We supply take-out robots to builders of injection moulding machines, who sell them with the press. Several now want a five-axis top-entry robot for presses of 100 to 220 tonnes. It should lift the moulding and its runner out in the same opening, turn the moulding from upright to flat and lay it down beside the press. Plan on 500 a year, running day and night in a warm, slightly dusty hall.

It carries 5 kg on the product arm and 1 kg on the runner arm. It stands on the fixed platen, on two rows of M20 holes 120 mm apart; in each row they sit 145 and 280 mm either side of the middle. The sprue is 300 to 425 mm below the platen's top, with the moulding centred on it. Measured out over the mould from the middle of the mount, mouldings come at 650 to 1,000 mm and sprues at 350 to 700 mm, the moulding always at least 300 mm further out than its sprue. Lay-off is 1.5 m to the side. Raised, everything must pass over a guard 250 mm above the platen. The mould shouldn't wait open for us more than 2.5 s. Keep it inside 3.0 m along the lay-off direction, 1.8 m deep and 2.6 m above the platen, and under 300 kg. Supply is 230 V, 2.5 kW, and air at 5 bar. The press talks EUROMAP 67. It must never close on an arm, and a power cut must not drop an arm or a part.

We have our own fabrication, machining and assembly shops, and the usual suppliers of castings, mouldings, profiles, coatings, circuit boards, pneumatics and motion parts.

**Design reasoning**

## What the press asks of the arms

x runs toward the lay-off, y along the arms' reach, z up from the platen. I estimate 95 kg on the traverse, or 101 kg with both payloads. Three cases size the structure:

- **Carriage fully out, braking.** About its foot, the robot sees 991 N × 1.62 m = 1.6 kN m from the moving mass, about 0.9 kN m from the beam, and 1,350 N × 1.05 m = 1.4 kN m from braking. I design for 4 kN m.
- **Both arms fully forward.** This twists the beam with about 640 N m.
- **Product arm fully down.** The wrist hangs 1,554 mm below the lower guide block.

## Choosing the layout

| Choice | Taken | Rejected, and why |
|---|---|---|
| Vertical arms | Single-stage columns, both 1,570 long; top at 2.44 m | Telescopic: lower, but needs another rail and belt in each arm, and the 2.6 m limit doesn't ask for it |
| Beam support | Tapered support out to x = 905 | Pedestal alone: overhang 1,455 instead of 738 mm, so 7.7 times the sag |
| Beam section | Closed steel tube | Open section of the same wall: torsion constant 22,000 instead of 9.8 million mm⁴ |
| Linear drives | Fixed open belts, motors on the carriages | Ball screw: 20 mm lead at 2 m/s means 6,000 rpm; a 25 mm screw this long whirls near 900 |
| Wrist | Air cylinder | Sixth servo: only two positions are needed, and its mass would hang on the column |

One fixed belt serves both kick carriages. Each draws out its own loop over a pulley and two rollers.

## Keeping a long beam straight

The traverse tube is 175 × 100 × 5, with I about 4.4 million mm⁴. At full travel the load sags it 991 × 738³/(3 × 210,000 × 4.4 million) = 0.14 mm beyond the support. The 640 N m twists it 0.0006 rad, about 0.7 mm at a lowered tool.

Welding pulls such a beam out of line. So the rail seats go on thick, and they and their shoulders are milled after straightening. Six size 20 blocks stand on rails 120 mm apart: 640/0.12/3 = 1.8 kN on each from the roll moment.

The kick beam is a 77 × 95 aluminium extrusion. The two loaded arms bend it about 0.9 mm at full reach. Stress at the root, through the bolt holes, is about 15 MPa. Stiffness governs, so a hollow section suits it.

The product column is 40 × 55. Fully lowered, it sways 0.54 mm for every 10 N at the wrist, so the controller must keep kicks inside the mould gentle.

## Force on every axis

Lifts are held to 2 g. The horizontal axes are checked at 10 m/s².

| Axis | Motor, reducer | Need | Rated / peak |
|---|---|---|---|
| Traverse, 1,700 mm | 750 W, 5:1 | 101 kg × 10 = 1,010 N | 450 / 1,350 N |
| Product kick, 690 | 400 W, 5:1 | 36 × 10 = 360 N | 320 / 960 N |
| Runner kick, 540 | 200 W, 5:1 | 23 × 10 = 230 N | 160 / 480 N |
| Product lift, 1,040 | 750 W, 4:1 | hold 181 N; 18.5 × 29.4 = 544 N | 360 / 1,080 N |
| Runner lift, 1,000 | 400 W, 4:1 | hold 80 N; 8.1 × 29.4 = 238 N | 190 / 570 N |
| Wrist, 90° | 40 mm bore | 8 kg × 9.81 × 0.081 = 6.4 N m | 15.5 N m pushing it upright |

Rotor inertia and friction come out of these margins. At 3 m/s the lift motors turn at 4,500 rpm, which a motor held to its rated 3,000 couldn't do, so each motor is ordered by its top speed. By estimate, the reducer shafts carry 3.6 of 5.5 kN on the traverse, 2.6 of 3.2 kN on the kicks and 2.9 of 3.2 kN on the lifts. The kicks' figure counts one arm, though two share the belt, and the lifts have under a tenth to spare: both must be worked out again with the tolerance on belt tension.

The wrist's crank pin stands 25 mm below and 25 mm beside the pivot. A 50 mm stroke therefore gives 90°, and the cylinder's own ends are the stops.

Each runner jaw presses with 60 N. Holding 1 kg at 2 g upward takes 29 N, which would need a friction coefficient of 0.25 on smooth faces. The jaws therefore have teeth.

## Materials and how they are made at 500 a year

| Pieces | Material | Process, and what it asks |
|---|---|---|
| Pedestal, support, beam | Steel S235 | Laser-cut plate and sawn stock, welded; critical faces and holes finished afterwards |
| Kick beam, columns | 6063-T6 | Extruded with screw ports; constant section |
| Carriage and arm plates, brackets, wrist | 6061-T6 | Cut or sawn, then milled |
| Trays, hood, boxes | Steel DC01, 1.2 to 2 mm | Laser and brake; clinch nuts where sheet is too thin to tap |
| Deck, switch dogs | Galvanised DX51D | Laser, bent where needed; no paint |
| Covers, caps | ABS | Moulded; 3 mm walls, 1° draft, holes drilled later |
| Rollers; sleeves | 6061-T6; 11SMnPb30 | Turned; sleeve seats ground |
| Wrist links; link pins | Phosphor bronze; 16MnCr5 | Laser and reamed; turned, hardened, ground |
| Tool rods | 6063-T6 tube, 16 × 2 | Sawn |

Bought: motors, planetary reducers, rails, belts, bearings, chains, cylinders, valves, amplifiers, safety controller and tool clamps.

## Leads, air and stopping safely

Mains and press leads enter a box behind the support. From there, one chain runs to the carriage, one to each arm and one up each column. The amplifiers ride on the carriage, which keeps motor leads out of the traverse chain. Arm motor leads up to 6.5 mm bend at 55 mm or more in their chains. The two 11 mm leads in the traverse chain bend at 80 mm, only 7.3 diameters, so both are chain cable rated for 7; cable for 7.5 would ask for 83 mm.

Both lifts have spring-applied brakes. Check valves lock the wrist, and the detented valves of pads and jaws stay as they are without current. Force-guided relays, driven directly by the arm-up and zone switches, release mould closing.

## Building and servicing it

Weld and mill the beam, dowel it to the pedestal, then add rails, traverse belt and carriage. The kick beam follows with its rails, then the runner arm and the product arm. The arms' chains and covers, the gripper, wrist, tool and carriage electronics come next, and the housing closes last. Paired 6 mm dowel holes are reamed through both pieces. The kick beam's can't be reached, so they are held to 0.015 mm in position. Each belt is tensioned by a screw at one end. The covers come off with button screws.

## Does it meet the brief?

| Target | Verdict |
|---|---|
| 5 kg and 1 kg | Met on calculated drive force; grip to be tested: at 2 g the pads need a friction coefficient of 5 × 29.4/(4 × 92) = 0.40 |
| Sprue 300 to 425 below | Met: jaw tips reach 430, only 5 past the deepest sprue's axis |
| Moulding centred there | Met: the pads' middle reaches 437, 12 past the deepest sprue's axis; a lift of 950 would stop at 347 |
| Mouldings 650 to 1,000 out | Met: 454 to 1,144 |
| Sprues 350 to 700 out | Met: 274 to 814; jaws and pads can't come closer than 180, which leaves 120 to pull both parts free |
| Lay-off 1.5 m | Met: 1.69 m |
| Clear 250 mm guard | Met: about 340 at the lowest point of the tool's swing; an upright moulding may hang 603 − 250 = 353 below its middle, and a little less if it turns above the guard |
| Mould waits 2.5 s | To be tested; a lift of 0.50 down and a loaded one of 0.65 up at 1 g, two kicks of 0.3 and 0.1 to grip make 1.85 s |
| 3.0 × 1.8 × 2.6 m | Met: 2.64 × 1.67 × 2.44 |
| Under 300 kg | Estimated at 240; to be weighed |
| 230 V, 2.5 kW; 5 bar | Motors total 2.5 kW rated; control load comes on top, so the cycle's draw is to be tested; cylinder forces assume 5 bar without losses, which have to be worked out |
| M20 pattern, EUROMAP 67 | Pattern met; the interface has its board and lead, to be tested on a press |
| No closing on an arm; nothing drops | Provided for and to be tested, but **missed** if the traverse runs into a stop at full speed, and not shown if a lift does; each position has one switch, so a fault analysis must cover one that sticks on |
| 500 a year | Processes suit it; not costed |
| Day and night, dust | To be tested; guides have wipers but no bellows, and the fan's dust filter isn't in the model yet; guide life and the amplifiers' heat in a warm hall are still to be calculated |

One trade-off and three open points remain. Both arms share rails, so each limits the other. With a loaded tool upright, a 2 g lift takes most of the wrist's push: (5 × 0.081 + 3 × 0.03) × 29.4 = 14.6 of 15.5 N m, too close on an estimated tool mass. Loaded lifts must be gentler, and those of thick mouldings gentler still: 1 g takes 9.7 N m and 0.15 s more. And a traverse run-in at 2 m/s carries 200 J, so the controller must brake it in time: the limit switches trip only about 3 mm before the buffers meet. Should it fail to, the carriage could break through a stop, and that need is missed. Before release, hydraulic shock absorbers that can take such a run-in, even while the motor still pushes, must replace the traverse's urethane buffers; the model doesn't have them yet. Their stroke has to be worked out together with all that it loads:

- **Stops.** Over 50 mm, each must take 200/0.05 + 1,350 = 5.4 kN.
- **Pedestal.** The beam passes on 200/0.05 = 4 kN, three times the 1,350 N of braking allowed for at the foot.
- **Kick beam and guides.** The arms brake at 2²/(2 × 0.05) = 40 m/s², four times what the horizontal axes are checked at. The kick beam's bolts and dowels and the guide blocks must hold that.
- **Rails.** At the mould end the guide blocks have only 29 mm of rail left, so rails, belt and beam must reach further there.

A lift run-in at 3 m/s carries 18.5 × 3²/2 = 83 J into two 15 mm buffers, with no limit switch at the lower end. Before release, a sum must show that buffers and stop blocks hold this, or they must grow.

design.py (build123d, millimetres) builds the pieces and their assembly, and ends with product, the parts list, where each made piece names the folder of its shop programs. Its other words: bodies: what moves as one, the first standing still; joins: how the copies of a body hold; joints: a tree, each at 0 in the pose drawn; loops: pins that close a linkage; couples: gears, screws, belts and cables; cables: drawn only; order: each copy with the way it comes from, and how far; show: about six seconds of the product at work; stands: false if it is held, hung or bolted down; mounted: what a wall, door or bench holds; slings: cloth or cord fast to two bodies; edge: stands at a table's edge; part_of: the larger machine; yearly: how many are made in a year; spec: the ratings, loads, sizes and flows of such a product; drives: what moves each axis; tools: tool points with their payload; tolerances: datums, sizes and fits that matter, by piece. Part 1 of 5:

FILE: design.py
"""Top-entry take-out robot: five servo axes, product arm with air wrist and tool, runner arm with gripper."""
import math
from contextlib import contextmanager
from functools import cache
from itertools import pairwise

from build123d import *


RIGHT, LEFT, BACK, FRONT, UP, DOWN = (1, 0, 0), (-1, 0, 0), (0, 1, 0), (0, -1, 0), (0, 0, 1), (0, 0, -1)
ABOVE, BELOW = (Align.CENTER, Align.CENTER, Align.MIN), (Align.CENTER, Align.CENTER, Align.MAX)
BOTH = (-1, 1)

TRAVERSE_RANGE = (-1410, 290)  # at its mould end the columns stand over the middle of the pedestal
PRODUCT_KICK, PRODUCT_LIFT, RUNNER_KICK, RUNNER_LIFT = 690, 1040, 540, 1000  # the product lift takes the pads' middle past the deepest sprue
WRIST_SWING, JAW_STROKE, PAD_STROKE = 90, 7, 15

# ---------------------------------------------------------------- standard parts
# thread: pitch, clearance hole, ISO 4762 head, counterbore, key
THREADS = {3: (0.5, 3.4, 5.5, 6.5, 2.5), 4: (0.7, 4.5, 7, 8, 3), 5: (0.8, 5.5, 8.5, 9.5, 4), 6: (1, 6.6, 10, 11, 5), 8: (1.25, 9, 13, 15, 6),
           10: (1.5, 11, 16, 18, 8), 12: (1.75, 13.5, 18, 20, 10), 20: (2.5, 22, 30, 33, 17)}
CLINCH_HOLE, PIPE_THREAD = 5.4, (9.73, 0.907)  # M4 clinch nut; G1/8
STANDOFF_HOLE, STANDOFF_H, BOARD_T, BOARD_INSET = 4.2, 8, 1.6, 4
RAIL_PITCH = 60
# profile rails, ISO 12090: rail width, height, waist, screw, hole, counterbore depth; block height, gap, width, length, steel length, hole pitches, thread depth
GUIDES = {15: dict(w=15, h=15, waist=11, m=4, hole=4.5, head=7.5, sink=5.3, top=28, gap=4.3, wide=34, long=61.4, steel=39.4, along=26, across=26, deep=5),
          20: dict(w=20, h=17.5, waist=14.6, m=5, hole=6, head=9.5, sink=8.5, top=30, gap=4.6, wide=44, long=77.5, steel=50.5, along=36, across=32, deep=6)}
# HTD 5M belt: pitch, back outside and land inside the pitch line, tooth height, root and tip
BELT_PITCH, BELT_BACK, BELT_LAND, TOOTH_H, TOOTH_ROOT, TOOTH_TIP = 5, 1.2, 0.6, 2, 2.9, 1.6
NARROW, WIDE, BELT_SQUEEZE = 20, 40, 0.2  # belt widths; what a clamp presses in
# planetary reducers: body length, motor adapter, pilot, bolt circle, screw, output shaft, key, and the kN that their taper roller bearings take across
REDUCERS = {60: dict(long=58, adapter=25, pilot=40, circle=52, m=5, shaft=16, key=5, across=3.2), 80: dict(long=68, adapter=30, pilot=50, circle=70, m=6, shaft=22, key=6, across=5.5)}
# servo motors by flange: pilot, bolt circle, screw, shaft, its length
FLANGES = {60: dict(pilot=50, circle=70, m=4, shaft=14, reach=24), 80: dict(pilot=70, circle=90, m=5, shaft=19, reach=24)}
MOTOR_FLANGE_T, DRIVE_WALL, SHAFT_SHOULDER = 7, 9.5, 5
# rollers: piece, diameter, bearing (name, bore, outside, width, inner ring), axle and its thread; of an ISO 7379 axle also thread length, head, head height
ROLLERS = {"Traverse": dict(piece="Wide roller", d=60, bearing="6005", bore=25, seat=47, ring=12, inner=32, axle=20, m=10),
           "Lift": dict(piece="Lift roller", d=60, bearing="6002", bore=15, seat=32, ring=9, inner=20.4, axle=12, m=10, thread=16, head=18, high=9),
           "Kick": dict(piece="Roller", d=40, bearing="6001", bore=12, seat=28, ring=8, inner=17, axle=8, m=6, thread=11, head=13, high=5.5)}
ROLLER_GAP, RING_PRESS, LEAD_IN = 1, 0.01, 0.5  # beside a roller; the bearings' seats are M7; chamfer at each seat's mouth
SLEEVE_PLAY, SLIP_FIT = 0.2, 0.02  # a sleeve is so much shorter than its room; what comes off a shaft
AXLE_HEAD, AXLE_WASHER = (26, 3), (10.5, 28, 4)  # of the traverse axles; DIN 6340
AXLE_SOCKET = 15  # an overhung axle's shoulder stands this deep in an H7 bore, which takes the bending off its thread
BUFFERS, BUFFER_STUD = {15: (20, 4), 20: (25, 6), 30: (30, 8)}, 10  # urethane buffers by diameter: length, thread
DOWEL, DOWEL_L, FLANGE_DOWEL = 6, 16, 10  # ISO 2338
# cable chains: height, pitch; wall, and the end bracket's holes from the last pin
LARGE_CHAIN, SMALL_CHAIN, CHAIN_WALL, CHAIN_HOLES = (35, 46), (26, 30), 1.5, (28, 43)
SHEET, THIN_SHEET, HOOD_SHEET = 2, 1.5, 1.2  # each is bent to an inside radius of its thickness
WINDOW_R = 6
WALL, DRAFT = 3, math.tan(math.radians(1))  # moulded covers

# ---------------------------------------------------------------- pedestal and support
PEDESTAL_X, PEDESTAL_H, PLATE_T, WEB_T = 20, 360, 12, 10
FOOT_L, FOOT_T, FOOT_BOLT_L, TOP_L, WEB_FOOT_L = 640, 20, 45, 336, 520
RIB_PITCH, RIB_W = 210, 79
WEB_H = PEDESTAL_H - FOOT_T - PLATE_T
FOOT_BOLTS = [(i * x, j * 60) for i in BOTH for x in (145, 280) for j in BOTH]  # M20, to suit the press's platen
FLANGE_BOLTS, FLANGE_DOWELS = [(i * 152, j * 48) for i in BOTH for j in BOTH], [(i * 152, i * 22) for i in BOTH]
BEAM_W, BEAM_H, BEAM_WALL, BEAM_R, BEAM_TOP = 175, 100, 5, 9, 850
BEAM_START, BEAM_L = -230, 2545
BEAM_BOTTOM = BEAM_TOP - BEAM_H
SUPPORT_X, SUPPORT_Z = -110, PEDESTAL_H + PLATE_T
SUPPORT_L, SUPPORT_FOOT_L, SUPPORT_KNEE, SUPPORT_SLOPE, SUPPORT_R = 1015, 297, 73, 17, 40
SUPPORT_BAR_W, CHEEK_T, CHEEK_Y, SUPPORT_SCREW_X = 30, 5, 81, 892
SUPPORT_BAR_Y = CHEEK_Y + CHEEK_T - SUPPORT_BAR_W / 2
SUPPORT_H = BEAM_BOTTOM - PLATE_T - SUPPORT_Z
SUPPORT_WALLS, LONG_RIB, SHORT_RIB = (6, 258), (528, 173), (818, 73)  # place from the support's end; the ribs' heights

# ---------------------------------------------------------------- traverse beam
RAIL_Y, SEAT_W, SEAT_T, SEAT_SHOULDER, TRAVERSE_RAIL_L, TRAVERSE_RAIL_X = 60, 30, 6, 3, 2460, 1025
SEAT_L, SEAT_X = TRAVERSE_RAIL_L - RAIL_PITCH, TRAVERSE_RAIL_X - RAIL_PITCH / 2  # the rails' last screws, where no block runs, stand on spacers
SPARE_HOLES = [(x, j * 57) for x in (1320, 1520, 1625, 1825, 1980, 2185) for j in BOTH]  # M8, for a post or a guard
CAP_LAP, CAP_DEPTH, CAP_RISE, CAP_SCREW = 15, 42, 5, 7.5
ANCHOR_T, ANCHOR_GRIP, ANCHOR_TAIL, ANCHOR_RIM, CLAMP_T, FIRST_TOOTH = 8, 36, 24, 10, 4, 3
ANCHOR_SLOT, ANCHOR_SLOT_X, GROOVE_W, GROOVE_DEEP, TENSION_GAP = 14, -13, 3.2, 2.2, 4
ANCHOR_SEAT = (ANCHOR_SLOT - 5) / 2
BELT_LINE = ANCHOR_T + BELT_LAND  # pitch line above the anchors' seat
TRAVERSE_BELT_X, TRAVERSE_BELT_Y, TRAVERSE_BELT_L = -141, -2, 2351
LUG_L, LUG_W, LUG_H, LUG_PITCH = 16, 44, 10, 28
# end stops. Past each end of a range a switch trips first; then the buffers meet full face, with the guide blocks still on their rails
STOP_BLOCK, STOP_SCREWS = (44, 52, 20), (-8, -22, -36)
TRAVERSE_STOP, TRAVERSE_STOP_Z, TRAVERSE_BUFFER_Z, OVERRUN, SWITCH_OVERRUN = (80, 30, 75), 805, 865, 5, 2
TRAVERSE_STOP_Y = (BEAM_W + TRAVERSE_STOP[1]) / 2
DOG_X, DOG_Y, DOG_L, DOG_W, DOG_H, DOG_HOLES = 1140, -36, 1000, 14, 29.5, [(315 * (k - 1.5), 9.5) for k in range(4)]  # the stretch outside the mould
TRAY_X, TRAY_L, TRAY_Z, TRAY_W, TRAY_H = 1148, 1057, 684, 122, 116
TRAY_SCREWS = [(28.5 + 200 * k, 100) for k in range(6)]
TRAY_VENTS = [(19, 106, 6.6), (69, 64, 9), (69, 106, 9), (504, 25, 6.6), (742, 35, 6.6), (966, 25, 6.6), (972, 64, 12), (972, 110, 9), (1016, 64, 6.6), (1016, 78, 6.6), (1016, 102, 6.6)]
TRAVERSE_CHAIN_W, TRAVERSE_CHAIN_Y, TRAVERSE_CHAIN_START, TRAVERSE_CHAIN_BEND, TRAVERSE_CHAIN_R = 85, 165, 1210, 1975, 80

# junction box behind the support
BOX_X, BOX_Z, BOX_L, BOX_H, BOX_D, LID_LIP = 230, 510, 570, 235, 70, 16
BOX_Y = CHEEK_Y + CHEEK_T
BOX_SCREWS = [(22, 75), (22, 212), (548, 160), (548, 212)]
BOX_STUDS, PLATE_STUD, LID_STUD = [(429, 52), (528, 25)], (528, 190), (450, 20)  # earth
BOX_SPACER, CHASSIS = 6, (12, 560, 62, 227)
BOTTOM_GLANDS, END_GLANDS = [(289, 36, 20), (412, 36, 16)], [(190, 24, 20), (160, 40, 20)]
GLAND_BORES = {16: 8, 20: 11}
BOX_SOCKETS, BOX_SLOTS = {"Pendant socket": (33, 36), "Fence socket": (73, 36)}, [(x, 14) for x in (244, 290, 341, 371)]
LID_SCREWS, LID_BUTTONS, LID_VENTS = [(x, 61) for x in (50, 520)], {"Stop button": (130, 34), "Reset button": (190, 34)}, [(366, 100), (366, 185)]
# bought units on a mounting plate: length between their screws, width, height, place
BOX_UNITS = [("Safety controller", (96, 115, 45), (252, 140)), ("Power supply", (129, 97, 30), (366, 143)), ("Mains filter", (46, 70, 34), (455, 100)),
             *[("Contactor", (58, 45, 57), (x, 185)) for x in (440, 488)]]
DIN_RAIL, DIN_RAIL_PITCH = (60, 35, 7.5), 48  # EN 60715
BREAKER, BREAKER_NOSE, BREAKER_AT = (36, 85, 44), (45, 64), (526, 100)  # DIN 43880, two modules; its nose stands through the lid
INTERLOCK_BOARD, INTERLOCK_AT = (150, 130), (110, 143)
REGULATOR_AT, REGULATOR_SCREWS, HOSE_CLIP, CLIP_REACH = (100, 690), [(i * 28, -30) for i in BOTH], (-26, 520), 14

# ---------------------------------------------------------------- carriage: x from the kick beam's rail face, z from its underside
CARRIAGE_X, CARRIAGE_T = 1325, 15
CARRIAGE_Z = BEAM_TOP + SEAT_T + GUIDES[20]["top"] + CARRIAGE_T
CARRIAGE_LEFT, CARRIAGE_RIGHT, CARRIAGE_FRONT, CARRIAGE_BACK = -190, 240, -97, 243
TRAVERSE_BLOCKS, BLOCK_SCREW_SUNK = [(x, j * RAIL_Y) for x in (-52, 28, 125) for j in BOTH], 6.5  # the arms' weight lies over their middle
TRAVERSE_DRIVE_X, TRAVERSE_DRIVE_Z = 120, 44
BRACKET_T, BRACKET_W, BRACKET_TOP, BRACKET_TONGUE, BRACKET_EAR, BRACKET_EAR_H, BRACKET_PITCH, BRACKET_DOWEL_PITCH = 15, 150, 94, 35, 234, 20, 196, 220
DRIVE_WINDOW, CABLE_WINDOW = (178, -36, 36), (-25, TRAVERSE_CHAIN_Y, 80, 70)
TRAVERSE_CHAIN_END = 105
ZONE_SWITCH, ZONE_LEAD = (-10, DOG_Y + 3.5), (-84, -30)
STRIKER, STRIKER_X, STRIKER_PITCH = (60, 30, 36), 35, 30  # hangs under the plate, and meets the traverse buffers
# the leads to the arms leave through a clamp: its y, height and screws; each lead's diameter, and its column and row there
CLAMP_Y, CLAMP_H, CLAMP_SCREWS, CLAMP_X, CLAMP_PITCH = -89, 32, (-174, -86), -163, (9.5, 11)
LEADS = {"kick power": (6.5, 0, 1), "kick encoder": (6, 1, 1), "lift power": (6.5, 2, 1), "lift encoder": (6, 0, 2), "lift brake": (4.5, 1, 2), "signals": (6, 2, 2), "air": (6, 3, 2)}
ARM_LEADS = [{lead: (CLAMP_X + CLAMP_PITCH[0] * (4 * k + column), CLAMP_PITCH[1] * row, d) for lead, (d, column, row) in LEADS.items()} for k in (0, 1)]
DECK_STUD, HOOD_STUD, PANEL_STUD = (-62, -70), (-100, 190), (215, 190)  # earth
DECK_Z, DECK_LIP, DECK = 107, 14, (-186, 233, -90, 236)
DECK_POSTS = [(x, y) for x in (-178, 225) for y in (-20, 222)]
DECK_WINDOWS = [(-125, -22, 90, 56), (20, 0, 36, 36)]
# multi-axis amplifiers, on their sides with their plugs toward -y: place, watts an axis, and the axes that each drives
AMPLIFIER = (195, 168, 85)
AMPLIFIERS = {"Amplifier 750 W": ((105, 122), 750, ("Product lift", "Traverse")), "Amplifier 400 W": ((-71, 122), 400, ("Runner kick", "Runner lift", "Product kick"))}
RESISTOR, RESISTOR_AT = (100, 22, 40), (210, 135)
TERMINALS, TERMINALS_AT = (44, 40, 30), (-22, -52)
CONTROLLER_BOARD, CONTROLLER_AT = (150, 76), (130, -46)
HOOD_H, HOOD_CHAMFER, HOOD_NOTCH = 247, (45, 29), (36, 102)
SKIRT, SKIRT_SCREWS = (55, 224, -39, 2), (115, 214)
HOOD_BACK_SCREWS, PANEL_SCREWS = (-160, 15, 190), (-60, 190)
FAN, FAN_T, FAN_PITCH, FAN_AT = 80, 25, 71.5, (135, 198)
SHELL_X, SHELL_DEPTH, SHELL_SCREW = 225, 68, 8
SHELL_SEAM = [(30, 262), (92, 209), (92, -30)]
FRONT_PANEL = [(-76, 40), (20, 56), (66, 92), (68, 180), (22, 226), (-76, 222)]
REAR_PANEL = [(122, 86), (220, 100), (220, 200), (200, 212), (158, 212), (122, 176)]
SHELL_TOP_SCREWS, SHELL_SIDE_SCREW = (-30, 140), 120
STRAP, STRAP_Z, STRAP_SCREWS = (30, 40), 143, [(i * 7, i * 11) for i in BOTH]  # one screw in each shell, beside the seam

# ---------------------------------------------------------------- kick beam
KICK_W, KICK_H, KICK_TIP, KICK_ROOT = 75, 95, -1292, 100
KICK_WALLS, KICK_LAND = (4, 8, 6, 7), 2  # far side, rail side, bottom, top; the land that milling leaves between the rails is their datum
KICK_RAILS, KICK_RAIL_L, KICK_RAIL_Y = (15, 80), 1132, -658
KICK_BELT_Z, KICK_BELT_L, KICK_SPACER_T = KICK_H / 2, 1206, 4
KICK_BELT_SEAT = KICK_LAND + KICK_SPACER_T
KICK_BELT_Y = KICK_TIP + TENSION_GAP + ANCHOR_TAIL
CLAMP_BAR, CLAMP_BAR_X, CLAMP_BAR_HOLES = (20, 196, 10), (-57, -20), (-86, 0, 86)  # steel bars inside the root take the screws' heads
KICK_BOLTS, KICK_DOWELS = [(x, y) for x in CLAMP_BAR_X for y in CLAMP_BAR_HOLES], list(zip(CLAMP_BAR_X, (22, -22)))
KICK_STOP_X, KICK_DOG, KICK_DOG_Z, KICK_DOG_PITCH, KICK_DOG_RIM = -48, (40, 60), 68, 24, 8
KICK_PORTS = [(-KICK_W / 2, z) for z in (7, KICK_H - 7)]
END_PLATE_T, KICK_END_REACH = 6, 22
KICK_CAP_DEPTH, KICK_CAP_Y, KICK_CAP_SIDE, KICK_CAP_TOP, KICK_CAP_GAP = 82, -1228, 35, 106, 1.25
KICK_CAP_SCREW, KICK_CAP_SCREW_Z = 56, (20, 75)  # on the far side
KICK_CAP_UNDER = (13, -12)
KICK_TRAY = [(-35, -1143), (-118, -1143), (-190, -1035), (-190, -330), (-133, -238), (-35, -238)]
KICK_TRAY_SCREWS = [(-64, -1024 + 215 * k) for k in range(4)]
KICK_TRAY_SLOTS = [(-90, -840, 50), (-144, -710, 30), (-160, -556, 30), (-112, -488, 30), (-118, -339, 30)]
KICK_TRAY_HOLES = [(x, y) for x in (-163, -140) for y in (-775, -739)] + [(-148, -529), (-156, -493)]
PRODUCT_CHAIN_W, PRODUCT_CHAIN_X, PRODUCT_CHAIN_START, PRODUCT_CHAIN_BEND, PRODUCT_CHAIN_R = 70, -119, -785, -1000, 63
RUNNER_CHAIN_W, RUNNER_CHAIN_X, RUNNER_CHAIN_START, RUNNER_CHAIN_BEND, RUNNER_CHAIN_R = 30, -176, -540, -630, 55
RUNNER_CHAIN_RISE = 2 * RUNNER_CHAIN_R

# ---------------------------------------------------------------- arm units, mirror images about ARM_Y: x from the plate's outer face, y outward, z as on the carriage
ARM_Y, ARM_T = -314, 20
ARM_X = GUIDES[15]["top"] + ARM_T
ARM_EDGE, ARM_W, ARM_BOTTOM, ARM_TOP, ARM_CHAMFER = 4, 190, -5, 326, 18
SLOT_END, BRIDGE_END, BRIDGE_STEP, BRIDGE_Z, ARM_EAR, MILL_R = 47, 163, 134, 20, (68, 358), 6.5
KICK_BLOCKS = [(36, KICK_RAILS[0]), (100, KICK_RAILS[0]), (36, KICK_RAILS[1]), (171, KICK_RAILS[1])]
LIFT_BLOCKS = (161, 291)
# bumpers bridge the column's rail below and above the blocks: size, faces and the way each looks, buffers, screws, and what the column overruns
BUMPER, BUMPERS, BUMPER_BUFFERS, BUMPER_SCREW, BUMPER_WEB, LIFT_OVERRUN = (27, 52, 36), [(84, -1), (368, 1)], [(18, j * 18.5) for j in BOTH], 24, 11, 3
# the kick striker reaches over the beam: place, length, widths at root and tip, thickness, screw pitch
KICK_STRIKER_Y, KICK_STRIKER_Z, KICK_STRIKER_L, KICK_STRIKER_W, KICK_STRIKER_T, KICK_STRIKER_PITCH = 102, 108, 97, (64, 24), 20, 46
KICK_DRIVE_X, KICK_DRIVE_Y, LIFT_DRIVE_Y, LIFT_DRIVE_Z = 127, 111, 122, 168
SHELF_T, SHELF_W, SHELF_NOSE_W, SHELF_STEP, SHELF_L, SHELF_PITCH, SHELF_DOWEL_PITCH, SHELF_COVER_SCREW = 20, 66, 62, 94, 160, 48, 22, 86
DRIVE_BLOCK_H, DRIVE_BLOCK_Y = 144, (-52, 38)
DRIVE_BLOCK_SCREWS, DRIVE_BLOCK_DOWELS = [(y, j * z) for y, z in ((-42, 36), (26, 50)) for j in BOTH], [(26, j * 32) for j in BOTH]
ARM_CABLE_HOLE = (122, 272, 42)
ARM_TRAY_Z, ARM_TRAY_X, ARM_TRAY_Y, ARM_TRAY_FLANGE = 210, -206, (80, 187.5), 250
ARM_TRAY_SCREWS = [(y, 236) for y in (100, 170)]
LIP_Y, LIP, LIP_TOP, COVER_SCREW_Z, COVER_SCREWS = 192.5, (-128, -28, 72), 236, 224, (-117, 39, 64)
ARM_TRAY_WINDOW = (-112, 158, 32, 46)
VALVE_BOARD, VALVE_BOARD_AT = (100, 50), (-149, 107)
MANIFOLD, MANIFOLD_AT = (70, 50, 36), (-66, 132)
LID_END, LID_TOP, LID_CHAMFER, LID_BACK, LID_GAP = 54, 330, 16, 76, 24
COVER_RIM, COVER_SIDE, COVER_RECESS, COVER_INNER, COVER_FRONT, COVER_BULGE = 9, 180, 167, 73.4, 181, 197
COVER_TOP, COVER_BOTTOM, COVER_KNEE, COVER_TOE, COVER_STEP = 332, -14, 68, 104, (101, 122)
COVER_BEVEL, COVER_CREASE, COVER_R = (140, 171), [(176, 148), (88, 58)], 7
COVER_GAP, COVER_SLOT, COVER_NOTCH = (77, 82), (130, 121, 167), (15, 25, 12)
POST_Y, POST_Z, POST_H, POST_REACH, POST_FOOT = 161.5, 272, 56, 126, 26
SWITCH_STRIP_Y, SWITCH_X, SWITCH_Y, SWITCH_Z, SWITCH_SIZE = 70, 152, 21, (209, 164), 30
SWITCH_STRIP_Z, SWITCH_SCREWS = (256, 300), [(86, 266), (86, 290)]
UP_SWITCH_Z, FLAT_SWITCH, FLAT_SWITCH_TAIL, FLAT_SWITCH_EYE = 42, (28, 10, 5), 12, 11
# between the two arms: buffers in a notch of the product plate, and a switch on that plate that sees a dog on the runner's
ARM_NOTCH, ARM_BUFFERS, NEAR_SWITCH = (21.5, 200, 262), (218, 244), (13, 161)
HANGER_Y, HANGER_W, HANGER_SCREWS = 106, 40, (228, 252)
CHAIN_PIN_Y = (208, 70)  # last pins of the product and the runner kick chain

# ---------------------------------------------------------------- columns: x from their middle, y from the belt face, z from their foot
COLUMN_W, COLUMN_L, COLUMN_X, COLUMN_FACE, COLUMN_PORT = 40, 1570, 50, 57, 6
LIFT_BELT_Z = ANCHOR_TAIL + 2
LIFT_BELT_L = COLUMN_L - LIFT_BELT_Z - ANCHOR_TAIL - TENSION_GAP
PRODUCT = dict(name="product", side=-1, deep=55, foot=-89, guide=20, seat=0, walls=(7, 4, 6, 4), kick=PRODUCT_KICK, lift=PRODUCT_LIFT, up_switch=10,  # beside the rail, which it must not see
               chain=LARGE_CHAIN, chain_w=51, chain_x=99.5, chain_y=24, chain_end=962, chain_top=968, bracket=(788, 950), bracket_screws=(8, (808, 930)), tube_holes=(33, (118, 850), 20))
RUNNER = dict(name="runner", side=1, deep=35, foot=-45, guide=15, seat=2, walls=(5, 6, 6, 3), kick=RUNNER_KICK, lift=RUNNER_LIFT, up_switch=35,
              chain=SMALL_CHAIN, chain_w=24, chain_x=110, chain_y=38.5, chain_end=910, chain_top=938, bracket=(850, 1034), bracket_screws=(14, (900, 1010)), tube_holes=(18, (810,), 16))
ARMS, RAISED_SEAT_W = (PRODUCT, RUNNER), 22
TOP_PLATE_REACH, BRACKET_REACH, BRACKET_DEEP = 9, 59, 49
RUNNER_SPARE_HOLE, BRACKET_TIE_HOLES = (9, 1363), ((45, 895), (10, 798))  # M4; for cable ties, in the product bracket's face and side
TUBE_BLOCK, TUBE_BLOCK_Z, TUBE_PORTS = (40, 50, 16), 24, [(x, j * 8) for x in (14, 30) for j in BOTH] + [(22, 0)]  # pads, wrist, vacuum
TUBE_BLOCK_PITCH = 38

# wrist, from the product column's foot
FOOT_PLATE_T, CYLINDER_BORE, CYLINDER_W, CYLINDER_L, CYLINDER_PITCH, CYLINDER_PORT, HEAD_T, HEAD_SCREW_SUNK = 12, 40, 54, 95, 38, 8.2, 25, 10
WRIST_Y, WRIST_Z, WRIST_STROKE, LINK_L, EYE_L, EYE_BOLT_L = -2, -264, 50, 96, 30, 40
KNUCKLE_R, KNUCKLE_W, CRANK_T, LINK_T, LINK_W, LINK_PLAY, PIVOT_D, PIN_D = 12, 51.8, 9, 3, 15, 0.2, 10, 8
WRIST_CHEEK_T, BUSH, PIVOT_L = 6, (12, 7, 18, 1), 70
WRIST_CHEEK_SCREWS, WRIST_CHEEK_DOWELS = [[(i * j * 9.5, j * 6.5 - HEAD_T / 2) for j in BOTH] for i in BOTH]
TOOL_PLATE, TOOL_PLATE_Y, TOOL_PLATE_Z = (76, 100, 10), -3, 69  # from the wrist's axis
CRANK_BACK, CRANK_H, CRANK_FILLET, CRANK_SCREWS = 16, 78, 6.5, [(i * 9, z) for i in BOTH for z in (28, 68)]
CRANK_ARM = WRIST_STROKE / 2  # in y and in z, so that the cylinder's ends stop the wrist at 0 and 90 degrees
PIN_BUSH, PIVOT_SCREW_X, TOOL_DOWELS = (10, 8), 14, [(i * 20, 41) for i in BOTH]

# tool frame, from the wrist's axis
ROD_D, ROD_WALL, CROSS_OFFSET, CROSS_W, CROSS_L = 16, 2, 22, 25, 58
SADDLE, SADDLE_PITCH, SADDLE_X = (24, 48, 18.5), 30, 26
ROD_Y = TOOL_PLATE_Y - SADDLE[2] - 0.5
UPRIGHT_X, UPRIGHT_Z, UPRIGHT_L = 161, -168, 430
CROSS_RODS, TOP_ROD_Z, CROSS_ROD_L, TOP_ROD_L, STUB_L = (-101, 41, 95), 168, 348, 392, 85
# each clamp cylinder: x, its rod, stub above or below that, cylinder above or below the stub, the way it pushes
PADS = [(-190, TOP_ROD_Z, -1, -1, 1), (-133, CROSS_RODS[0], 1, 1, 1), (98, CROSS_RODS[0], 1, 1, -1), (98, TOP_ROD_Z, 1, -1, -1)]
# The left pair is the stronger and runs to the end of its stroke: it is the moulding's datum. By the way each pushes: name, bore, N at 5 and at 6 bar less the spring
PAD_CYLINDERS = {1: ("Datum", 20, 145, 176), -1: ("Pad", 16, 92, 112)}
MINI_REAR, MINI_SHANK, MINI_NOSE, MINI_ROD, PAD, PAD_R, FACING_T, FACING_HOLE = 56, 13, 28, 54, (36, 48, 6), 3, 2, 8
DISTRIBUTORS = {CROSS_RODS[0]: 0, TOP_ROD_Z: 62}
FITTING_H, CAP_D, CAP_L, CAP_END = 17, 21, 16, 3

# runner gripper
GRIPPER, GRIPPER_GAP, HOLDER_T, HOLDER_SCREWS, GRIPPER_SCREWS = (63, 34, 77), 154, 10, (14, 40), (-170, -206)
GRIPPER_X = (COLUMN_W - GRIPPER[0]) / 2
GRIPPER_PORTS = [(x - GRIPPER_X, -0.5) for x in (-4, 8)]
FINGER_X, FINGER, FINGER_SCREWS = 14, (10, 12, 25), (-8, -19)
JAW_W, JAW_T, JAW_L, JAW_FACE, JAW_PITCH, JAW_GROOVE = 20, 6, 55, 28, 4, 1.5


# ================================================================ features
def at(x=0, y=0, z=0, axis=UP, toward=None):
    """A place whose z points along axis, and whose x along toward."""
    toward = toward or (BACK if abs(axis[0]) > 0.9 else RIGHT)
    return Plane((x, y, z), x_dir=toward, z_dir=axis).location


def holes(points, axis, d, depth):
    """Plain holes from points on a face that looks along axis."""
    with Locations(*[at(*p, axis) for p in points]):
        Cylinder(d / 2, depth, align=BELOW, mode=Mode.SUBTRACT)


def cleared(points, axis, m, depth):
    holes(points, axis, THREADS[m][1], depth)


def tap_drill(m):
    return round(m - THREADS[m][0] + 0.01, 1)


def tapped(points, axis, m, depth, blind=False):
    holes(points, axis, m, depth)
    if blind:
        holes(points, axis, tap_drill(m), depth + 3 * THREADS[m][0])


def counterbored(points, axis, m, depth, sunk=None):
    cleared(points, axis, m, depth)
    holes(points, axis, THREADS[m][3], sunk or m + 0.5)


def clinched(points, axis, t=SHEET):
    """Holes for M4 clinch nuts."""
    holes(points, axis, CLINCH_HOLE, t)


def countersunk(points, axis, m, depth):
    cleared(points, axis, m, depth)
    rim = 1.12 * m  # ISO 10642
    with Locations(*[at(*p, axis) for p in points]):
        Cone(m / 2, rim, rim - m / 2, align=BELOW, mode=Mode.SUBTRACT)


def seats(points, axis, d, depth):
    """Holes with a lead-in."""
    holes(points, axis, d, depth)
    with Locations(*[at(*p, axis) for p in points]):
        Cone(d / 2, d / 2 + LEAD_IN, LEAD_IN, align=BELOW, mode=Mode.SUBTRACT)


def dowel_holes(points, axis, depth):
    seats(points, axis, DOWEL, depth)


def buffer_holes(points, axis, d):
    tapped(points, axis, BUFFERS[d][1], BUFFER_STUD + 1, blind=True)


def block(x, y, z, mode=Mode.ADD):
    """A box between two values of each coordinate."""
    with Locations((sum(x) / 2, sum(y) / 2, sum(z) / 2)):
        Box(abs(x[1] - x[0]), abs(y[1] - y[0]), abs(z[1] - z[0]), mode=mode)


def rod(d, z0, z1, x=0, y=0, mode=Mode.ADD):
    with Locations((x, y, (z0 + z1) / 2)):
        Cylinder(d / 2, abs(z1 - z0), mode=mode)


def windows(openings, thickness):
    """Rounded openings (x, y, length, width) through a plate that lies on z = 0."""
    with BuildSketch() as sketch:
        for x, y, length, width in openings:
            with Locations((x, y)):
                RectangleRounded(length, width, WINDOW_R)
    extrude(sketch.sketch, thickness, both=True, mode=Mode.SUBTRACT)


def outline(corners, plane=Plane.XY):
    """A face through corners (u, v) or (u, v, radius)."""
    with BuildSketch() as sketch:
        Polygon(*[c[:2] for c in corners], align=None)
        for c in corners:
            if len(c) > 2:
                fillet(sketch.vertices().sort_by_distance((c[0], c[1], 0))[0], c[2])
    return plane * sketch.sketch


def bent(line, t, plane):
    """The section of a bent sheet: line is one of its faces, and the metal lies to its left."""
    ways = [(Vector(*b) - Vector(*a)).normalized() for a, b in pairwise(line)]
    near, far = [], []
    for p, a, b in zip(line, ways[:1] + ways, ways + ways[-1:]):
        q = Vector(*p) + Vector(-(a + b).Y, (a + b).X) * (t / (1 + a.dot(b)))
        turn = a.cross(b).Z
        radii = [(), ()] if abs(turn) < 1e-6 else [(2 * t,), (t,)] if turn > 0 else [(t,), (2 * t,)]
        near.append((*p, *radii[0]))
        far.append((q.X, q.Y, *radii[1]))
    return outline(near + far[::-1], plane)


def faceted(facets, inset=0, radius=0):
    """The convex body behind facets (point, outward normal), each moved in by inset, with rounded edges."""
    with BuildPart() as body:
        Box(900, 900, 900)
        for point, normal in facets:
            normal = Vector(normal).normalized()
            split(bisect_by=Plane(Vector(point) - normal * inset, z_dir=normal), keep=Keep.BOTTOM)
        if radius:
            fillet(body.edges(), radius - inset)
    return body.part


def wall(a, b, x=0, lean=DRAFT):
    """The facet through the edge a to b of an outline in y and z that runs anticlockwise; it leans in toward +x."""
    way = (Vector(*b) - Vector(*a)).normalized()
    return (x, *a), (lean, way.Y, -way.X)


def walls(corners, x=0, lean=DRAFT):
    return [wall(a, b, x, lean) for a, b in pairwise(corners + corners[:1])]


def facet(a, b, c):
    """The facet through three points, looking toward +x."""
    normal = (Vector(b) - Vector(a)).cross(Vector(c) - Vector(a))
    return a, normal * math.copysign(1, normal.X)


def circle_of(diameter, z=0):
    r = diameter / 2 * math.sqrt(0.5)
    return [(i * r, j * r, z) for i in BOTH for j in BOTH]


def rail_holes(length):
    count = int((length - 14) // RAIL_PITCH) + 1
    return [RAIL_PITCH * (k - (count - 1) / 2) for k in range(count)]


def block_holes(size):
    return [(i * GUIDES[size]["along"] / 2, j * GUIDES[size]["across"] / 2) for i in BOTH for j in BOTH]


def board_holes(size, centre=(0, 0)):
    return [(centre[0] + i * (size[0] / 2 - BOARD_INSET), centre[1] + j * (size[1] / 2 - BOARD_INSET)) for i in BOTH for j in BOTH]


def unit_holes(size, centre=(0, 0)):
    return [(centre[0], centre[1] + j * (size[0] / 2 + 6)) for j in BOTH]


def anchor_holes(width):
    return [(ANCHOR_SLOT_X, j * width / 2) for j in BOTH]


def clamp_holes(width):
    return [(ANCHOR_GRIP / 2 + i * 10, j * (width / 2 + 2.6)) for i in BOTH for j in BOTH]  # the screws also keep the belt in line


def pitch_radius(teeth):
    return teeth * BELT_PITCH / (2 * math.pi)


def belt_middle(width):
    """From a reducer's face to the middle of its belt."""
    return DRIVE_WALL + 2.5 + width / 2


def roller_room(width):
    return width + 3 + 2 * ROLLER_GAP


def roller_places(drive):
    """In a drive's frame: z along the reducer's shaft, y away from the straight run of the belt."""
    r = ROLLERS[drive["name"]]["d"] / 2 + BELT_BACK
    return [(i * (pitch_radius(drive["teeth"]) + r), r - drive["drop"] - BELT_SQUEEZE / 2) for i in BOTH]  # the belt's tension presses it onto them


# The belt drives: pulley teeth, belt width and cords, reducer, ratio, mm a second, and the pulley's height over the belt's pitch line
# Each belt is tensioned to nine tenths of its peak force. At that force the reducer's shaft then carries 3.6 kN (traverse), 2.9 kN (lift) or 2.6 kN (kick).
TRAVERSE_DRIVE = dict(name="Traverse", teeth=32, width=WIDE, cords="steel cords", reducer=80, ratio=5, speed=2000, drop=CARRIAGE_Z + TRAVERSE_DRIVE_Z - BEAM_TOP - BELT_LINE)
KICK_DRIVE = dict(name="Kick", teeth=24, width=NARROW, cords="high-flex steel cords, for back idlers from 40", reducer=60, ratio=5, speed=1000, drop=ARM_X + KICK_DRIVE_X - KICK_BELT_SEAT - BELT_LINE)
LIFT_DRIVE = dict(name="Lift", teeth=32, width=NARROW, cords="steel cords", reducer=60, ratio=4, speed=3000, drop=LIFT_DRIVE_Y - COLUMN_FACE - BELT_LINE)
# The servo motors: watts, flange, length, rated torque, grams, holding brake
MOTORS = {"Traverse": (750, 80, 92, 2.39, 2300, False), "Product kick": (400, 60, 88, 1.27, 1100, False), "Runner kick": (200, 60, 70, 0.64, 750, False),
          "Product lift": (750, 80, 124, 2.39, 3000, True), "Runner lift": (400, 60, 118, 1.27, 1500, True)}
GEAR_EFFICIENCY = 0.95
BRACKET_Y = TRAVERSE_BELT_Y + roller_room(WIDE) / 2
BRACKET_SCREWS, BRACKET_DOWELS = [[(TRAVERSE_DRIVE_X + i * pitch / 2, BRACKET_Y + BRACKET_T / 2) for i in BOTH] for pitch in (BRACKET_PITCH, BRACKET_DOWEL_PITCH)]
DRIVE_BLOCK_T = COLUMN_X - roller_room(NARROW) / 2
SLOT_Z = (KICK_BELT_Z - roller_room(NARROW) / 2, KICK_BELT_Z + roller_room(NARROW) / 2)
KICK_AXLES = [(KICK_DRIVE_X + y, KICK_DRIVE_Y + x) for x, y in roller_places(KICK_DRIVE)]
# Faces of the stops, and the way each looks; the traverse's limit switches, and the dogs of the kicks' switches
STOP_REACH = STRIKER[0] / 2 + OVERRUN + BUFFERS[30][0]
TRAVERSE_STOPS = [(CARRIAGE_X + end + STRIKER_X + i * STOP_REACH, -i) for i, end in zip(BOTH, TRAVERSE_RANGE)]
LIMIT_SWITCHES = [(STRIKER_X + i * (STOP_REACH - SWITCH_OVERRUN - FLAT_SWITCH[1] / 2), TRAVERSE_STOP_Y) for i in BOTH]
KICK_ENDS = [(ARM_Y - PRODUCT_KICK - KICK_STRIKER_Y, 1), (ARM_Y + KICK_STRIKER_Y, -1)]
KICK_STOPS = [(y - way * (KICK_STRIKER_W[1] / 2 + BUFFERS[20][0] + OVERRUN), way) for y, way in KICK_ENDS]
KICK_DOGS = [y - way * (FLAT_SWITCH_EYE + SWITCH_OVERRUN + KICK_DOG[0] / 2) for y, way in KICK_ENDS]
LUG_X = TRAVERSE_BELT_X + TRAVERSE_BELT_L + ANCHOR_TAIL + TENSION_GAP


def lift_stops(arm):
    return [(z + way * (BUFFERS[15][0] + LIFT_OVERRUN) + (way > 0) * arm["lift"] - arm["foot"], -way) for z, way in BUMPERS]


def lift_rail(arm):
    """Start and length: it runs from stop to stop."""
    (low, _), (high, _) = lift_stops(arm)
    return low, high - low


def belt_ends(start, length):
    return [(start, 1), (start + length, -1)]


def anchor_screws(width, start, length, fixed=1):
    """At the fixed end the screws bear on their slots' ends; at the other the tension screw holds the anchor, with 4 of take-up each way."""
    return [(s + way * (u - (way == fixed) * ANCHOR_SEAT), v) for s, way in belt_ends(start, length) for u, v in anchor_holes(width)]


# ================================================================ pedestal and support: welded steel plate
def make_pedestal_foot():
    with BuildPart() as foot:
        with BuildSketch():
            RectangleRounded(FOOT_L, BEAM_W, 5)
        extrude(amount=FOOT_T)
        cleared([(x, y, FOOT_T) for x, y in FOOT_BOLTS], UP, 20, FOOT_T)
    return foot.part


def make_pedestal_web():
    with BuildPart() as web:
        extrude(outline([(-WEB_FOOT_L / 2, 0), (WEB_FOOT_L / 2, 0), (WEB_FOOT_L / 2, 30), (TOP_L / 2, WEB_H), (-TOP_L / 2, WEB_H), (-WEB_FOOT_L / 2, 30)]), WEB_T)
    return web.part


def make_pedestal_rib():
    with BuildPart() as rib:
        extrude(outline([(10, 0), (RIB_W, 0), (RIB_W, WEB_H), (10, WEB_H), (0, WEB_H - 10), (0, 10)]), WEB_T)  # the cut corners clear the web's welds
    return rib.part


def make_pedestal_top():
    with BuildPart() as top:
        with BuildSketch():
            RectangleRounded(TOP_L, BEAM_W, 3)
        extrude(amount=PLATE_T)
        tapped([(x, y, PLATE_T) for x, y in FLANGE_BOLTS], UP, 12, PLATE_T)
        seats([(x, y, PLATE_T) for x, y in FLANGE_DOWELS], UP, FLANGE_DOWEL, PLATE_T)
    return top.part


def make_support_flange():
    with BuildPart() as flange:
        with BuildSketch():
            RectangleRounded(TOP_L, BEAM_W, 3)
        extrude(amount=PLATE_T)
        cleared([(x, y, PLATE_T) for x, y in FLANGE_BOLTS], UP, 12, PLATE_T)
        seats([(x, y, 0) for x, y in FLANGE_DOWELS], DOWN, FLANGE_DOWEL, PLATE_T)
    return flange.part


def make_front_cheek():
    tip = SUPPORT_KNEE + (SUPPORT_L - SUPPORT_FOOT_L) * math.tan(math.radians(SUPPORT_SLOPE))
    with BuildPart() as cheek:
        extrude(outline([(0, 0), (SUPPORT_FOOT_L, 0), (SUPPORT_FOOT_L, SUPPORT_KNEE, SUPPORT_R), (SUPPORT_L, tip, SUPPORT_R), (SUPPORT_L, SUPPORT_H), (0, SUPPORT_H)]), CHEEK_T)
    return cheek.part


def make_rear_cheek():
    box = [(BOX_X + x, BOX_Z + z) for x, z in BOX_SCREWS]
    regulator = [(REGULATOR_AT[0] + x, REGULATOR_AT[1] - y) for x, y in REGULATOR_SCREWS]
    with BuildPart() as cheek:
        add(make_front_cheek())
        tapped([(x - SUPPORT_X, z - SUPPORT_Z, CHEEK_T) for x, z in box + regulator + [HOSE_CLIP]], UP, 5, CHEEK_T)
    return cheek.part


def cross_plate(height):
    with BuildPart() as plate:
        with BuildSketch():
            Rectangle(2 * CHEEK_Y, height, align=(Align.CENTER, Align.MAX))
        extrude(amount=CHEEK_T)
    return plate.part


def make_support_wall():
    return cross_plate(SUPPORT_H)


def make_long_rib():
    return cross_plate(LONG_RIB[1])


def make_short_rib():
    return cross_plate(SHORT_RIB[1])


def make_support_bar():
    with BuildPart() as bar:
        Box(SUPPORT_L, SUPPORT_BAR_W, PLATE_T, align=ABOVE)
        cleared([(SUPPORT_SCREW_X - SUPPORT_X - SUPPORT_L / 2, 0, PLATE_T)], UP, 10, PLATE_T)
    return bar.part


# ================================================================ traverse beam
def make_traverse_tube():
    """Its top lies on z = 0; it starts at x = 0."""
    def top(points):
        return [(x - BEAM_START, y, 0) for x, y in points]

    anchors = [(x, TRAVERSE_BELT_Y + y) for x, y in anchor_screws(WIDE, TRAVERSE_BELT_X, TRAVERSE_BELT_L)]
    rails = [(TRAVERSE_RAIL_X + x, j * RAIL_Y) for x in rail_holes(TRAVERSE_RAIL_L) for j in BOTH]  # tapped in one with the seats
    lug = [(LUG_X + LUG_L / 2, TRAVERSE_BELT_Y + j * LUG_PITCH / 2) for j in BOTH]
    ends = (CAP_LAP - CAP_SCREW, BEAM_L - CAP_LAP + CAP_SCREW)
    with BuildPart() as tube:
        with BuildSketch(Plane.YZ):
            with Locations((0, -BEAM_H / 2)):
                RectangleRounded(BEAM_W, BEAM_H, BEAM_R)
                RectangleRounded(BEAM_W - 2 * BEAM_WALL, BEAM_H - 2 * BEAM_WALL, BEAM_R - BEAM_WALL, mode=Mode.SUBTRACT)
        extrude(amount=BEAM_L)
        tapped(top(anchors + rails + lug), UP, 5, BEAM_WALL)
        tapped([(SUPPORT_SCREW_X - BEAM_START, j * SUPPORT_BAR_Y, -BEAM_H) for j in BOTH], DOWN, 10, BEAM_WALL)
        tapped(top([(DOG_X + x, DOG_Y + y) for x, y in DOG_HOLES]), UP, 4, BEAM_WALL)
        tapped([(x - BEAM_START, y, -BEAM_H) for x, y in SPARE_HOLES], DOWN, 8, BEAM_WALL)
        tapped([(x, 0, -BEAM_H) for x in ends], DOWN, 4, BEAM_WALL)
        tapped([(TRAY_X + x - BEAM_START, BEAM_W / 2, TRAY_Z + z - BEAM_TOP) for x, z in TRAY_SCREWS], BACK, 5, BEAM_WALL)
    return tube.part


def make_rail_seat():
    """The rail is pushed against the shoulder on the side of -y."""
    with BuildPart() as seat:
        Box(SEAT_L, SEAT_W, SEAT_T + SEAT_SHOULDER, align=ABOVE)
        block((-SEAT_L / 2, SEAT_L / 2), (-GUIDES[20]["w"] / 2, SEAT_W / 2), (SEAT_T, SEAT_T + SEAT_SHOULDER), Mode.SUBTRACT)
        tapped([(x, 0, SEAT_T) for x in rail_holes(SEAT_L)], UP, 5, SEAT_T)
    return seat.part


def beam_cap_body(inset):
    """Pulled toward +x; the rim lies on x = 0, the tube's underside on z = 0."""
    side, low, high = BEAM_W / 2 + WALL + 0.4, -WALL - 0.3, BEAM_H + CAP_RISE + WALL
    rim = [(-side, low), (side, low), (side, high), (-side, high)]
    chin = facet((CAP_DEPTH, -side, 2), (CAP_DEPTH, 50, 46), (CAP_DEPTH - 15, side, low))
    heel = facet((CAP_DEPTH, 52, 0), (CAP_DEPTH, 52, high), (CAP_DEPTH - 13, side, 0))
    brow = wall(rim[2], rim[3], CAP_DEPTH - 12, 1)
    return faceted([*walls(rim), ((CAP_DEPTH, 0, 0), RIGHT), ((-20, 0, 0), LEFT), chin, heel, brow], inset, 4)


def hollowed(body, rim=0):
    """A moulding: body(inset) is its outside and its inside, and it is open at x = rim."""
    with BuildPart() as moulding:
        add(body(0))
        add(body(WALL), mode=Mode.SUBTRACT)
        split(bisect_by=Plane.YZ.offset(rim))
    return moulding.part


def make_beam_cap():
    with BuildPart() as cap:
        add(hollowed(beam_cap_body))
        cleared([(CAP_SCREW, 0, -WALL - 1)], DOWN, 4, WALL + 2)
    return cap.part


def belt_anchor(width):
    """The belt ends at x = 0 and lies in the grooves; the slots let the tension screw draw the anchor toward -x."""
    with BuildPart() as anchor:
        block((-ANCHOR_TAIL, ANCHOR_GRIP), (-width / 2 - ANCHOR_RIM, width / 2 + ANCHOR_RIM), (0, ANCHOR_T))
        with Locations(*[(x, 0, ANCHOR_T) for x in range(FIRST_TOOTH, ANCHOR_GRIP, BELT_PITCH)]):
            Box(GROOVE_W, width + 2 * ANCHOR_RIM, GROOVE_DEEP, align=BELOW, mode=Mode.SUBTRACT)
        with BuildSketch():
            with Locations(*anchor_holes(width)):
                SlotOverall(ANCHOR_SLOT, THREADS[5][1])
        extrude(amount=ANCHOR_T, mode=Mode.SUBTRACT)
        tapped([(x, y, ANCHOR_T) for x, y in clamp_holes(width)], UP, 5, ANCHOR_T)
        tapped([(-ANCHOR_TAIL, 0, ANCHOR_T / 2)], LEFT, 4, 15, blind=True)
    return anchor.part


def belt_clamp(width):
    with BuildPart() as clamp:
        with BuildSketch():
            with Locations((ANCHOR_GRIP / 2, 0)):
                RectangleRounded(ANCHOR_GRIP, width + 2 * ANCHOR_RIM + 2, 2)
        extrude(amount=CLAMP_T)
        cleared([(x, y, CLAMP_T) for x, y in clamp_holes(width)], UP, 5, CLAMP_T)
    return clamp.part


def make_wide_anchor():
    return belt_anchor(WIDE)


def make_belt_anchor():
    return belt_anchor(NARROW)


def make_wide_clamp():
    return belt_clamp(WIDE)


def make_belt_clamp():
    return belt_clamp(NARROW)


def make_anchor_spacer():
    with BuildPart() as spacer:
        with BuildSketch():
            with Locations(((ANCHOR_GRIP - ANCHOR_TAIL) / 2, 0)):
                RectangleRounded(ANCHOR_GRIP + ANCHOR_TAIL, NARROW + 2 * ANCHOR_RIM, 2)
        extrude(amount=KICK_SPACER_T)
        cleared([(x, y, KICK_SPACER_T) for x, y in anchor_holes(NARROW)], UP, 5, KICK_SPACER_T)
    return spacer.part


def make_tension_lug():
    with BuildPart() as lug:
        block((0, LUG_L), (-LUG_W / 2, LUG_W / 2), (0, LUG_H))
        cleared([(LUG_L / 2, j * LUG_PITCH / 2, LUG_H) for j in BOTH], UP, 5, LUG_H)
        cleared([(LUG_L, 0, ANCHOR_T / 2)], RIGHT, 4, LUG_L)
    return lug.part


def make_traverse_stop():
    """Welded to the tube's back; it carries a buffer on its face x = 0."""
    long, wide, high = TRAVERSE_STOP
    with BuildPart() as stop:
        block((-long, 0), (-wide / 2, wide / 2), (0, high))
        buffer_holes([(0, 0, TRAVERSE_BUFFER_Z - TRAVERSE_STOP_Z)], RIGHT, 30)
    return stop.part


def make_traverse_striker():
    with BuildPart() as striker:
        Box(*STRIKER, align=BELOW)
        tapped([(i * STRIKER_PITCH / 2, 0, 0) for i in BOTH], UP, 10, 22, blind=True)
    return striker.part


def make_stop_block():
    """Buffers meet its face x = 0."""
    long, wide, high = STOP_BLOCK
    with BuildPart() as stop:
        block((-long, 0), (-wide / 2, wide / 2), (0, high))
        counterbored([(x, 0, high) for x in STOP_SCREWS], UP, 6, high)
    return stop.part


def make_zone_dog():
    with BuildPart() as dog:
        extrude(bent([(0, DOG_H), (0, 0), (DOG_W, 0)], SHEET, Plane.YZ), DOG_L / 2, both=True)
        cleared([(x, y, SHEET) for x, y in DOG_HOLES], UP, 4, SHEET)
    return dog.part


def make_chain_tray():
    with BuildPart() as tray:
        extrude(bent([(0, TRAY_H), (0, 0), (TRAY_W, 0)], SHEET, Plane.YZ), TRAY_L, dir=RIGHT)
        cleared([(x, SHEET, z) for x, z in TRAY_SCREWS], BACK, 5, SHEET)
        clinched([(TRAVERSE_CHAIN_START - u - TRAY_X, TRAVERSE_CHAIN_Y - BEAM_W / 2, SHEET) for u in CHAIN_HOLES], UP)
        for x, y, d in TRAY_VENTS:
            holes([(x, y, SHEET)], UP, d, SHEET)
    return tray.part

# ================================================================ junction box: x along the beam, y out from the support, z up
def make_junction_box():
    t = THIN_SHEET
    with BuildPart() as box:
        extrude(bent([(BOX_D, BOX_H), (0, BOX_H), (0, 0), (BOX_D, 0)], t, Plane.YZ.offset(2 * t + 0.5)), BOX_L - 4 * t - 1, dir=RIGHT)
        extrude(bent([(0, BOX_D), (0, 0), (BOX_L, 0), (BOX_L, BOX_D)], t, Plane.XY.offset(2 * t + 0.5)), BOX_H - 4 * t - 1, dir=UP)
        cleared([(x, t, z) for x, z in BOX_SCREWS], BACK, 5, t)
        cleared([(x, t, z) for x, z in BOX_STUDS], BACK, 4, t)
        for x, y, m in BOTTOM_GLANDS:
            holes([(x, y, t)], UP, m + 0.5, t)
        for z, y, m in END_GLANDS:
            holes([(BOX_L, y, z)], RIGHT, m + 0.5, t)
        holes([(*p, t) for p in BOX_SOCKETS.values()], UP, 16.5, t)
        clinched([(x, y, z) for x, y in LID_SCREWS for z in (t, BOX_H)], UP, t)
        with BuildSketch():
            with Locations(*BOX_SLOTS):
                SlotOverall(22, 4)  # air inlets
        extrude(amount=t, mode=Mode.SUBTRACT)
    return box.part


def make_box_lid():
    t, back = THIN_SHEET, BOX_D + 2 * THIN_SHEET
    with BuildPart() as lid:
        extrude(bent([(BOX_D - LID_LIP, -t), (back, -t), (back, BOX_H + t), (BOX_D - LID_LIP, BOX_H + t)], t, Plane.YZ), BOX_L, dir=RIGHT)
        cleared([(x, y, z) for x, y in LID_SCREWS for z in (0, BOX_H + t)], UP, 4, t)
        holes([(x, back, z) for x, z in LID_BUTTONS.values()], BACK, 22.5, t)  # IEC 60947-5-1 panel holes
        cleared([(LID_STUD[0], back, LID_STUD[1])], BACK, 4, t)
        with BuildSketch(Plane.XZ.offset(-back)):
            with Locations(BREAKER_AT):
                RectangleRounded(BREAKER[0] + 2, BREAKER_NOSE[0] + 2, 1)
            with Locations(*LID_VENTS):
                with GridLocations(12, 1, 9, 1):
                    SlotOverall(36, 4, rotation=90)  # vents for the power supply
        extrude(amount=t, mode=Mode.SUBTRACT)
    return lid.part


DIN_RAIL_HOLES = [(BREAKER_AT[0] + i * DIN_RAIL_PITCH / 2, BREAKER_AT[1]) for i in BOTH]
CHASSIS_NUTS = [p for _, size, centre in BOX_UNITS for p in unit_holes(size, centre)] + DIN_RAIL_HOLES


def make_mounting_plate():
    x0, x1, z0, z1 = CHASSIS
    with BuildPart() as plate:
        extrude(outline([(x0, z0, 3), (x1, z0, 3), (x1, z1, 3), (x0, z1, 3)]), SHEET)
        cleared([(*p, SHEET) for p in BOX_SCREWS], UP, 5, SHEET)
        clinched([(*p, SHEET) for p in CHASSIS_NUTS], UP)
        cleared([(*PLATE_STUD, SHEET)], UP, 4, SHEET)
        holes([(*p, SHEET) for p in board_holes(INTERLOCK_BOARD, INTERLOCK_AT)], UP, STANDOFF_HOLE, SHEET)
    return plate.part


def circuit_board(size):
    with BuildPart() as board:
        Box(*size, BOARD_T, align=ABOVE)
        holes([(*p, BOARD_T) for p in board_holes(size)], UP, 3.2, BOARD_T)
    return board.part


def make_interlock_board():
    return circuit_board(INTERLOCK_BOARD)


def make_controller_board():
    return circuit_board(CONTROLLER_BOARD)


def make_valve_board():
    return circuit_board(VALVE_BOARD)


# ================================================================ traverse carriage
def make_carriage_plate():
    t, middle = CARRIAGE_T, -CARRIAGE_T / 2
    length, near, far = DRIVE_WINDOW
    with BuildPart() as plate:
        extrude(outline([(CARRIAGE_LEFT, CARRIAGE_FRONT, 2), (CARRIAGE_RIGHT, CARRIAGE_FRONT, 2), (CARRIAGE_RIGHT, CARRIAGE_BACK, 2), (CARRIAGE_LEFT, CARRIAGE_BACK, 2)]), t, dir=DOWN)
        windows([(TRAVERSE_DRIVE_X, (near + far) / 2, length, far - near), CABLE_WINDOW], t)
        counterbored([(x + u, y + v, 0) for x, y in TRAVERSE_BLOCKS for u, v in block_holes(20)], UP, 5, t, BLOCK_SCREW_SUNK)
        tapped([(x, y, 0) for x, y in KICK_BOLTS + BRACKET_SCREWS], UP, 8, t)
        dowel_holes([(x, y, 0) for x, y in KICK_DOWELS + BRACKET_DOWELS], UP, 12)  # blind, so that no dowel can drop onto the belt
        cleared([(x, y, 0) for x, y in KICK_DOWELS + BRACKET_DOWELS], UP, 3, t)  # vents them, and lets a punch through
        cleared([(STRIKER_X + i * STRIKER_PITCH / 2, TRAVERSE_STOP_Y, 0) for i in BOTH], UP, 10, t)
        tapped([(x, CLAMP_Y, 0) for x in CLAMP_SCREWS], UP, 4, t)
        tapped([(x, y, 0) for x, y in DECK_POSTS], UP, 5, t)
        tapped([(TRAVERSE_CHAIN_END - u, TRAVERSE_CHAIN_Y, 0) for u in CHAIN_HOLES], UP, 4, t)
        tapped([(*p, 0) for p in (ZONE_SWITCH, *LIMIT_SWITCHES)], UP, 3, t)
        holes([(*ZONE_LEAD, 0)], UP, 9, t)
        tapped([(x, CARRIAGE_FRONT, middle) for x in SKIRT_SCREWS], FRONT, 4, 9, blind=True)
        tapped([(x, CARRIAGE_BACK, middle) for x in HOOD_BACK_SCREWS], BACK, 4, 9, blind=True)
        tapped([(CARRIAGE_LEFT, y, middle) for y in PANEL_SCREWS], LEFT, 4, 9, blind=True)
    return plate.part


def reducer_seat(size, x, y, z, axis, thickness):
    """Pilot, recess and screws for a reducer whose shaft comes out of the face at (x, y, z)."""
    r, face = REDUCERS[size], at(x, y, z, axis)
    floor, back = [tuple((face * Pos(0, 0, -DRIVE_WALL)).position)], tuple(-Vector(axis))
    seats(floor, back, r["pilot"], DRIVE_WALL)
    countersunk([tuple((face * Pos(p)).position) for p in circle_of(r["circle"])], axis, r["m"], DRIVE_WALL)
    if thickness > DRIVE_WALL:
        holes(floor, axis, size + 2, thickness - DRIVE_WALL)


def make_traverse_bracket():
    """In the drive's frame, with the belt's side on z = 0."""
    half, ear, sole = BRACKET_W / 2, BRACKET_EAR / 2, -TRAVERSE_DRIVE_Z
    side = [(half, sole - BRACKET_TONGUE, 6), (half, sole, MILL_R), (ear, sole), (ear, sole + BRACKET_EAR_H), (half, sole + BRACKET_EAR_H, 8), (half, sole + BRACKET_TOP, 20)]
    axles = roller_places(TRAVERSE_DRIVE)
    with BuildPart() as bracket:
        extrude(outline(side + [(-c[0], *c[1:]) for c in side[::-1]]), BRACKET_T, dir=DOWN)
        reducer_seat(TRAVERSE_DRIVE["reducer"], 0, 0, 0, UP, BRACKET_T)
        holes([(x, y, -BRACKET_T) for x, y in axles], DOWN, AXLE_HEAD[0] + 2, AXLE_HEAD[1])
        seats([(x, y, AXLE_HEAD[1] - BRACKET_T) for x, y in axles], DOWN, ROLLERS["Traverse"]["axle"], BRACKET_T)
        cleared([(i * BRACKET_PITCH / 2, sole + BRACKET_EAR_H, -BRACKET_T / 2) for i in BOTH], BACK, 8, BRACKET_EAR_H)
        dowel_holes([(i * BRACKET_DOWEL_PITCH / 2, sole, -BRACKET_T / 2) for i in BOTH], FRONT, BRACKET_EAR_H)
    return bracket.part


def roller_section(drive):
    """Half section (radius, z), with a bearing seat in each end."""
    r, end = ROLLERS[drive["name"]], roller_room(drive["width"]) / 2 - ROLLER_GAP
    outer, seat, shoulder = r["d"] / 2, (r["seat"] - RING_PRESS) / 2, end - r["ring"]
    half = [(r["seat"] / 2 - 2, shoulder), (seat, shoulder), (seat, end - LEAD_IN), (seat + LEAD_IN, end), (outer - 0.5, end), (outer, end - 0.5)]
    return half + [(x, -z) for x, z in half[::-1]]


def sleeve_section(drive):
    """A sleeve runs through both bearings of a roller and is caught between them by its collar, so that all go onto the axle as one."""
    r, end = ROLLERS[drive["name"]], (roller_room(drive["width"]) - SLEEVE_PLAY) / 2
    seat, collar = (r["bore"] - SLIP_FIT) / 2, roller_section(drive)[0][1] - 0.05
    half = [(r["bore"] / 2 + 1.5, collar), (seat, collar), (seat, end - LEAD_IN), (seat - LEAD_IN, end), (r["axle"] / 2 + 0.3, end), (r["axle"] / 2, end - 0.3)]
    return half + [(x, -z) for x, z in half[::-1]]
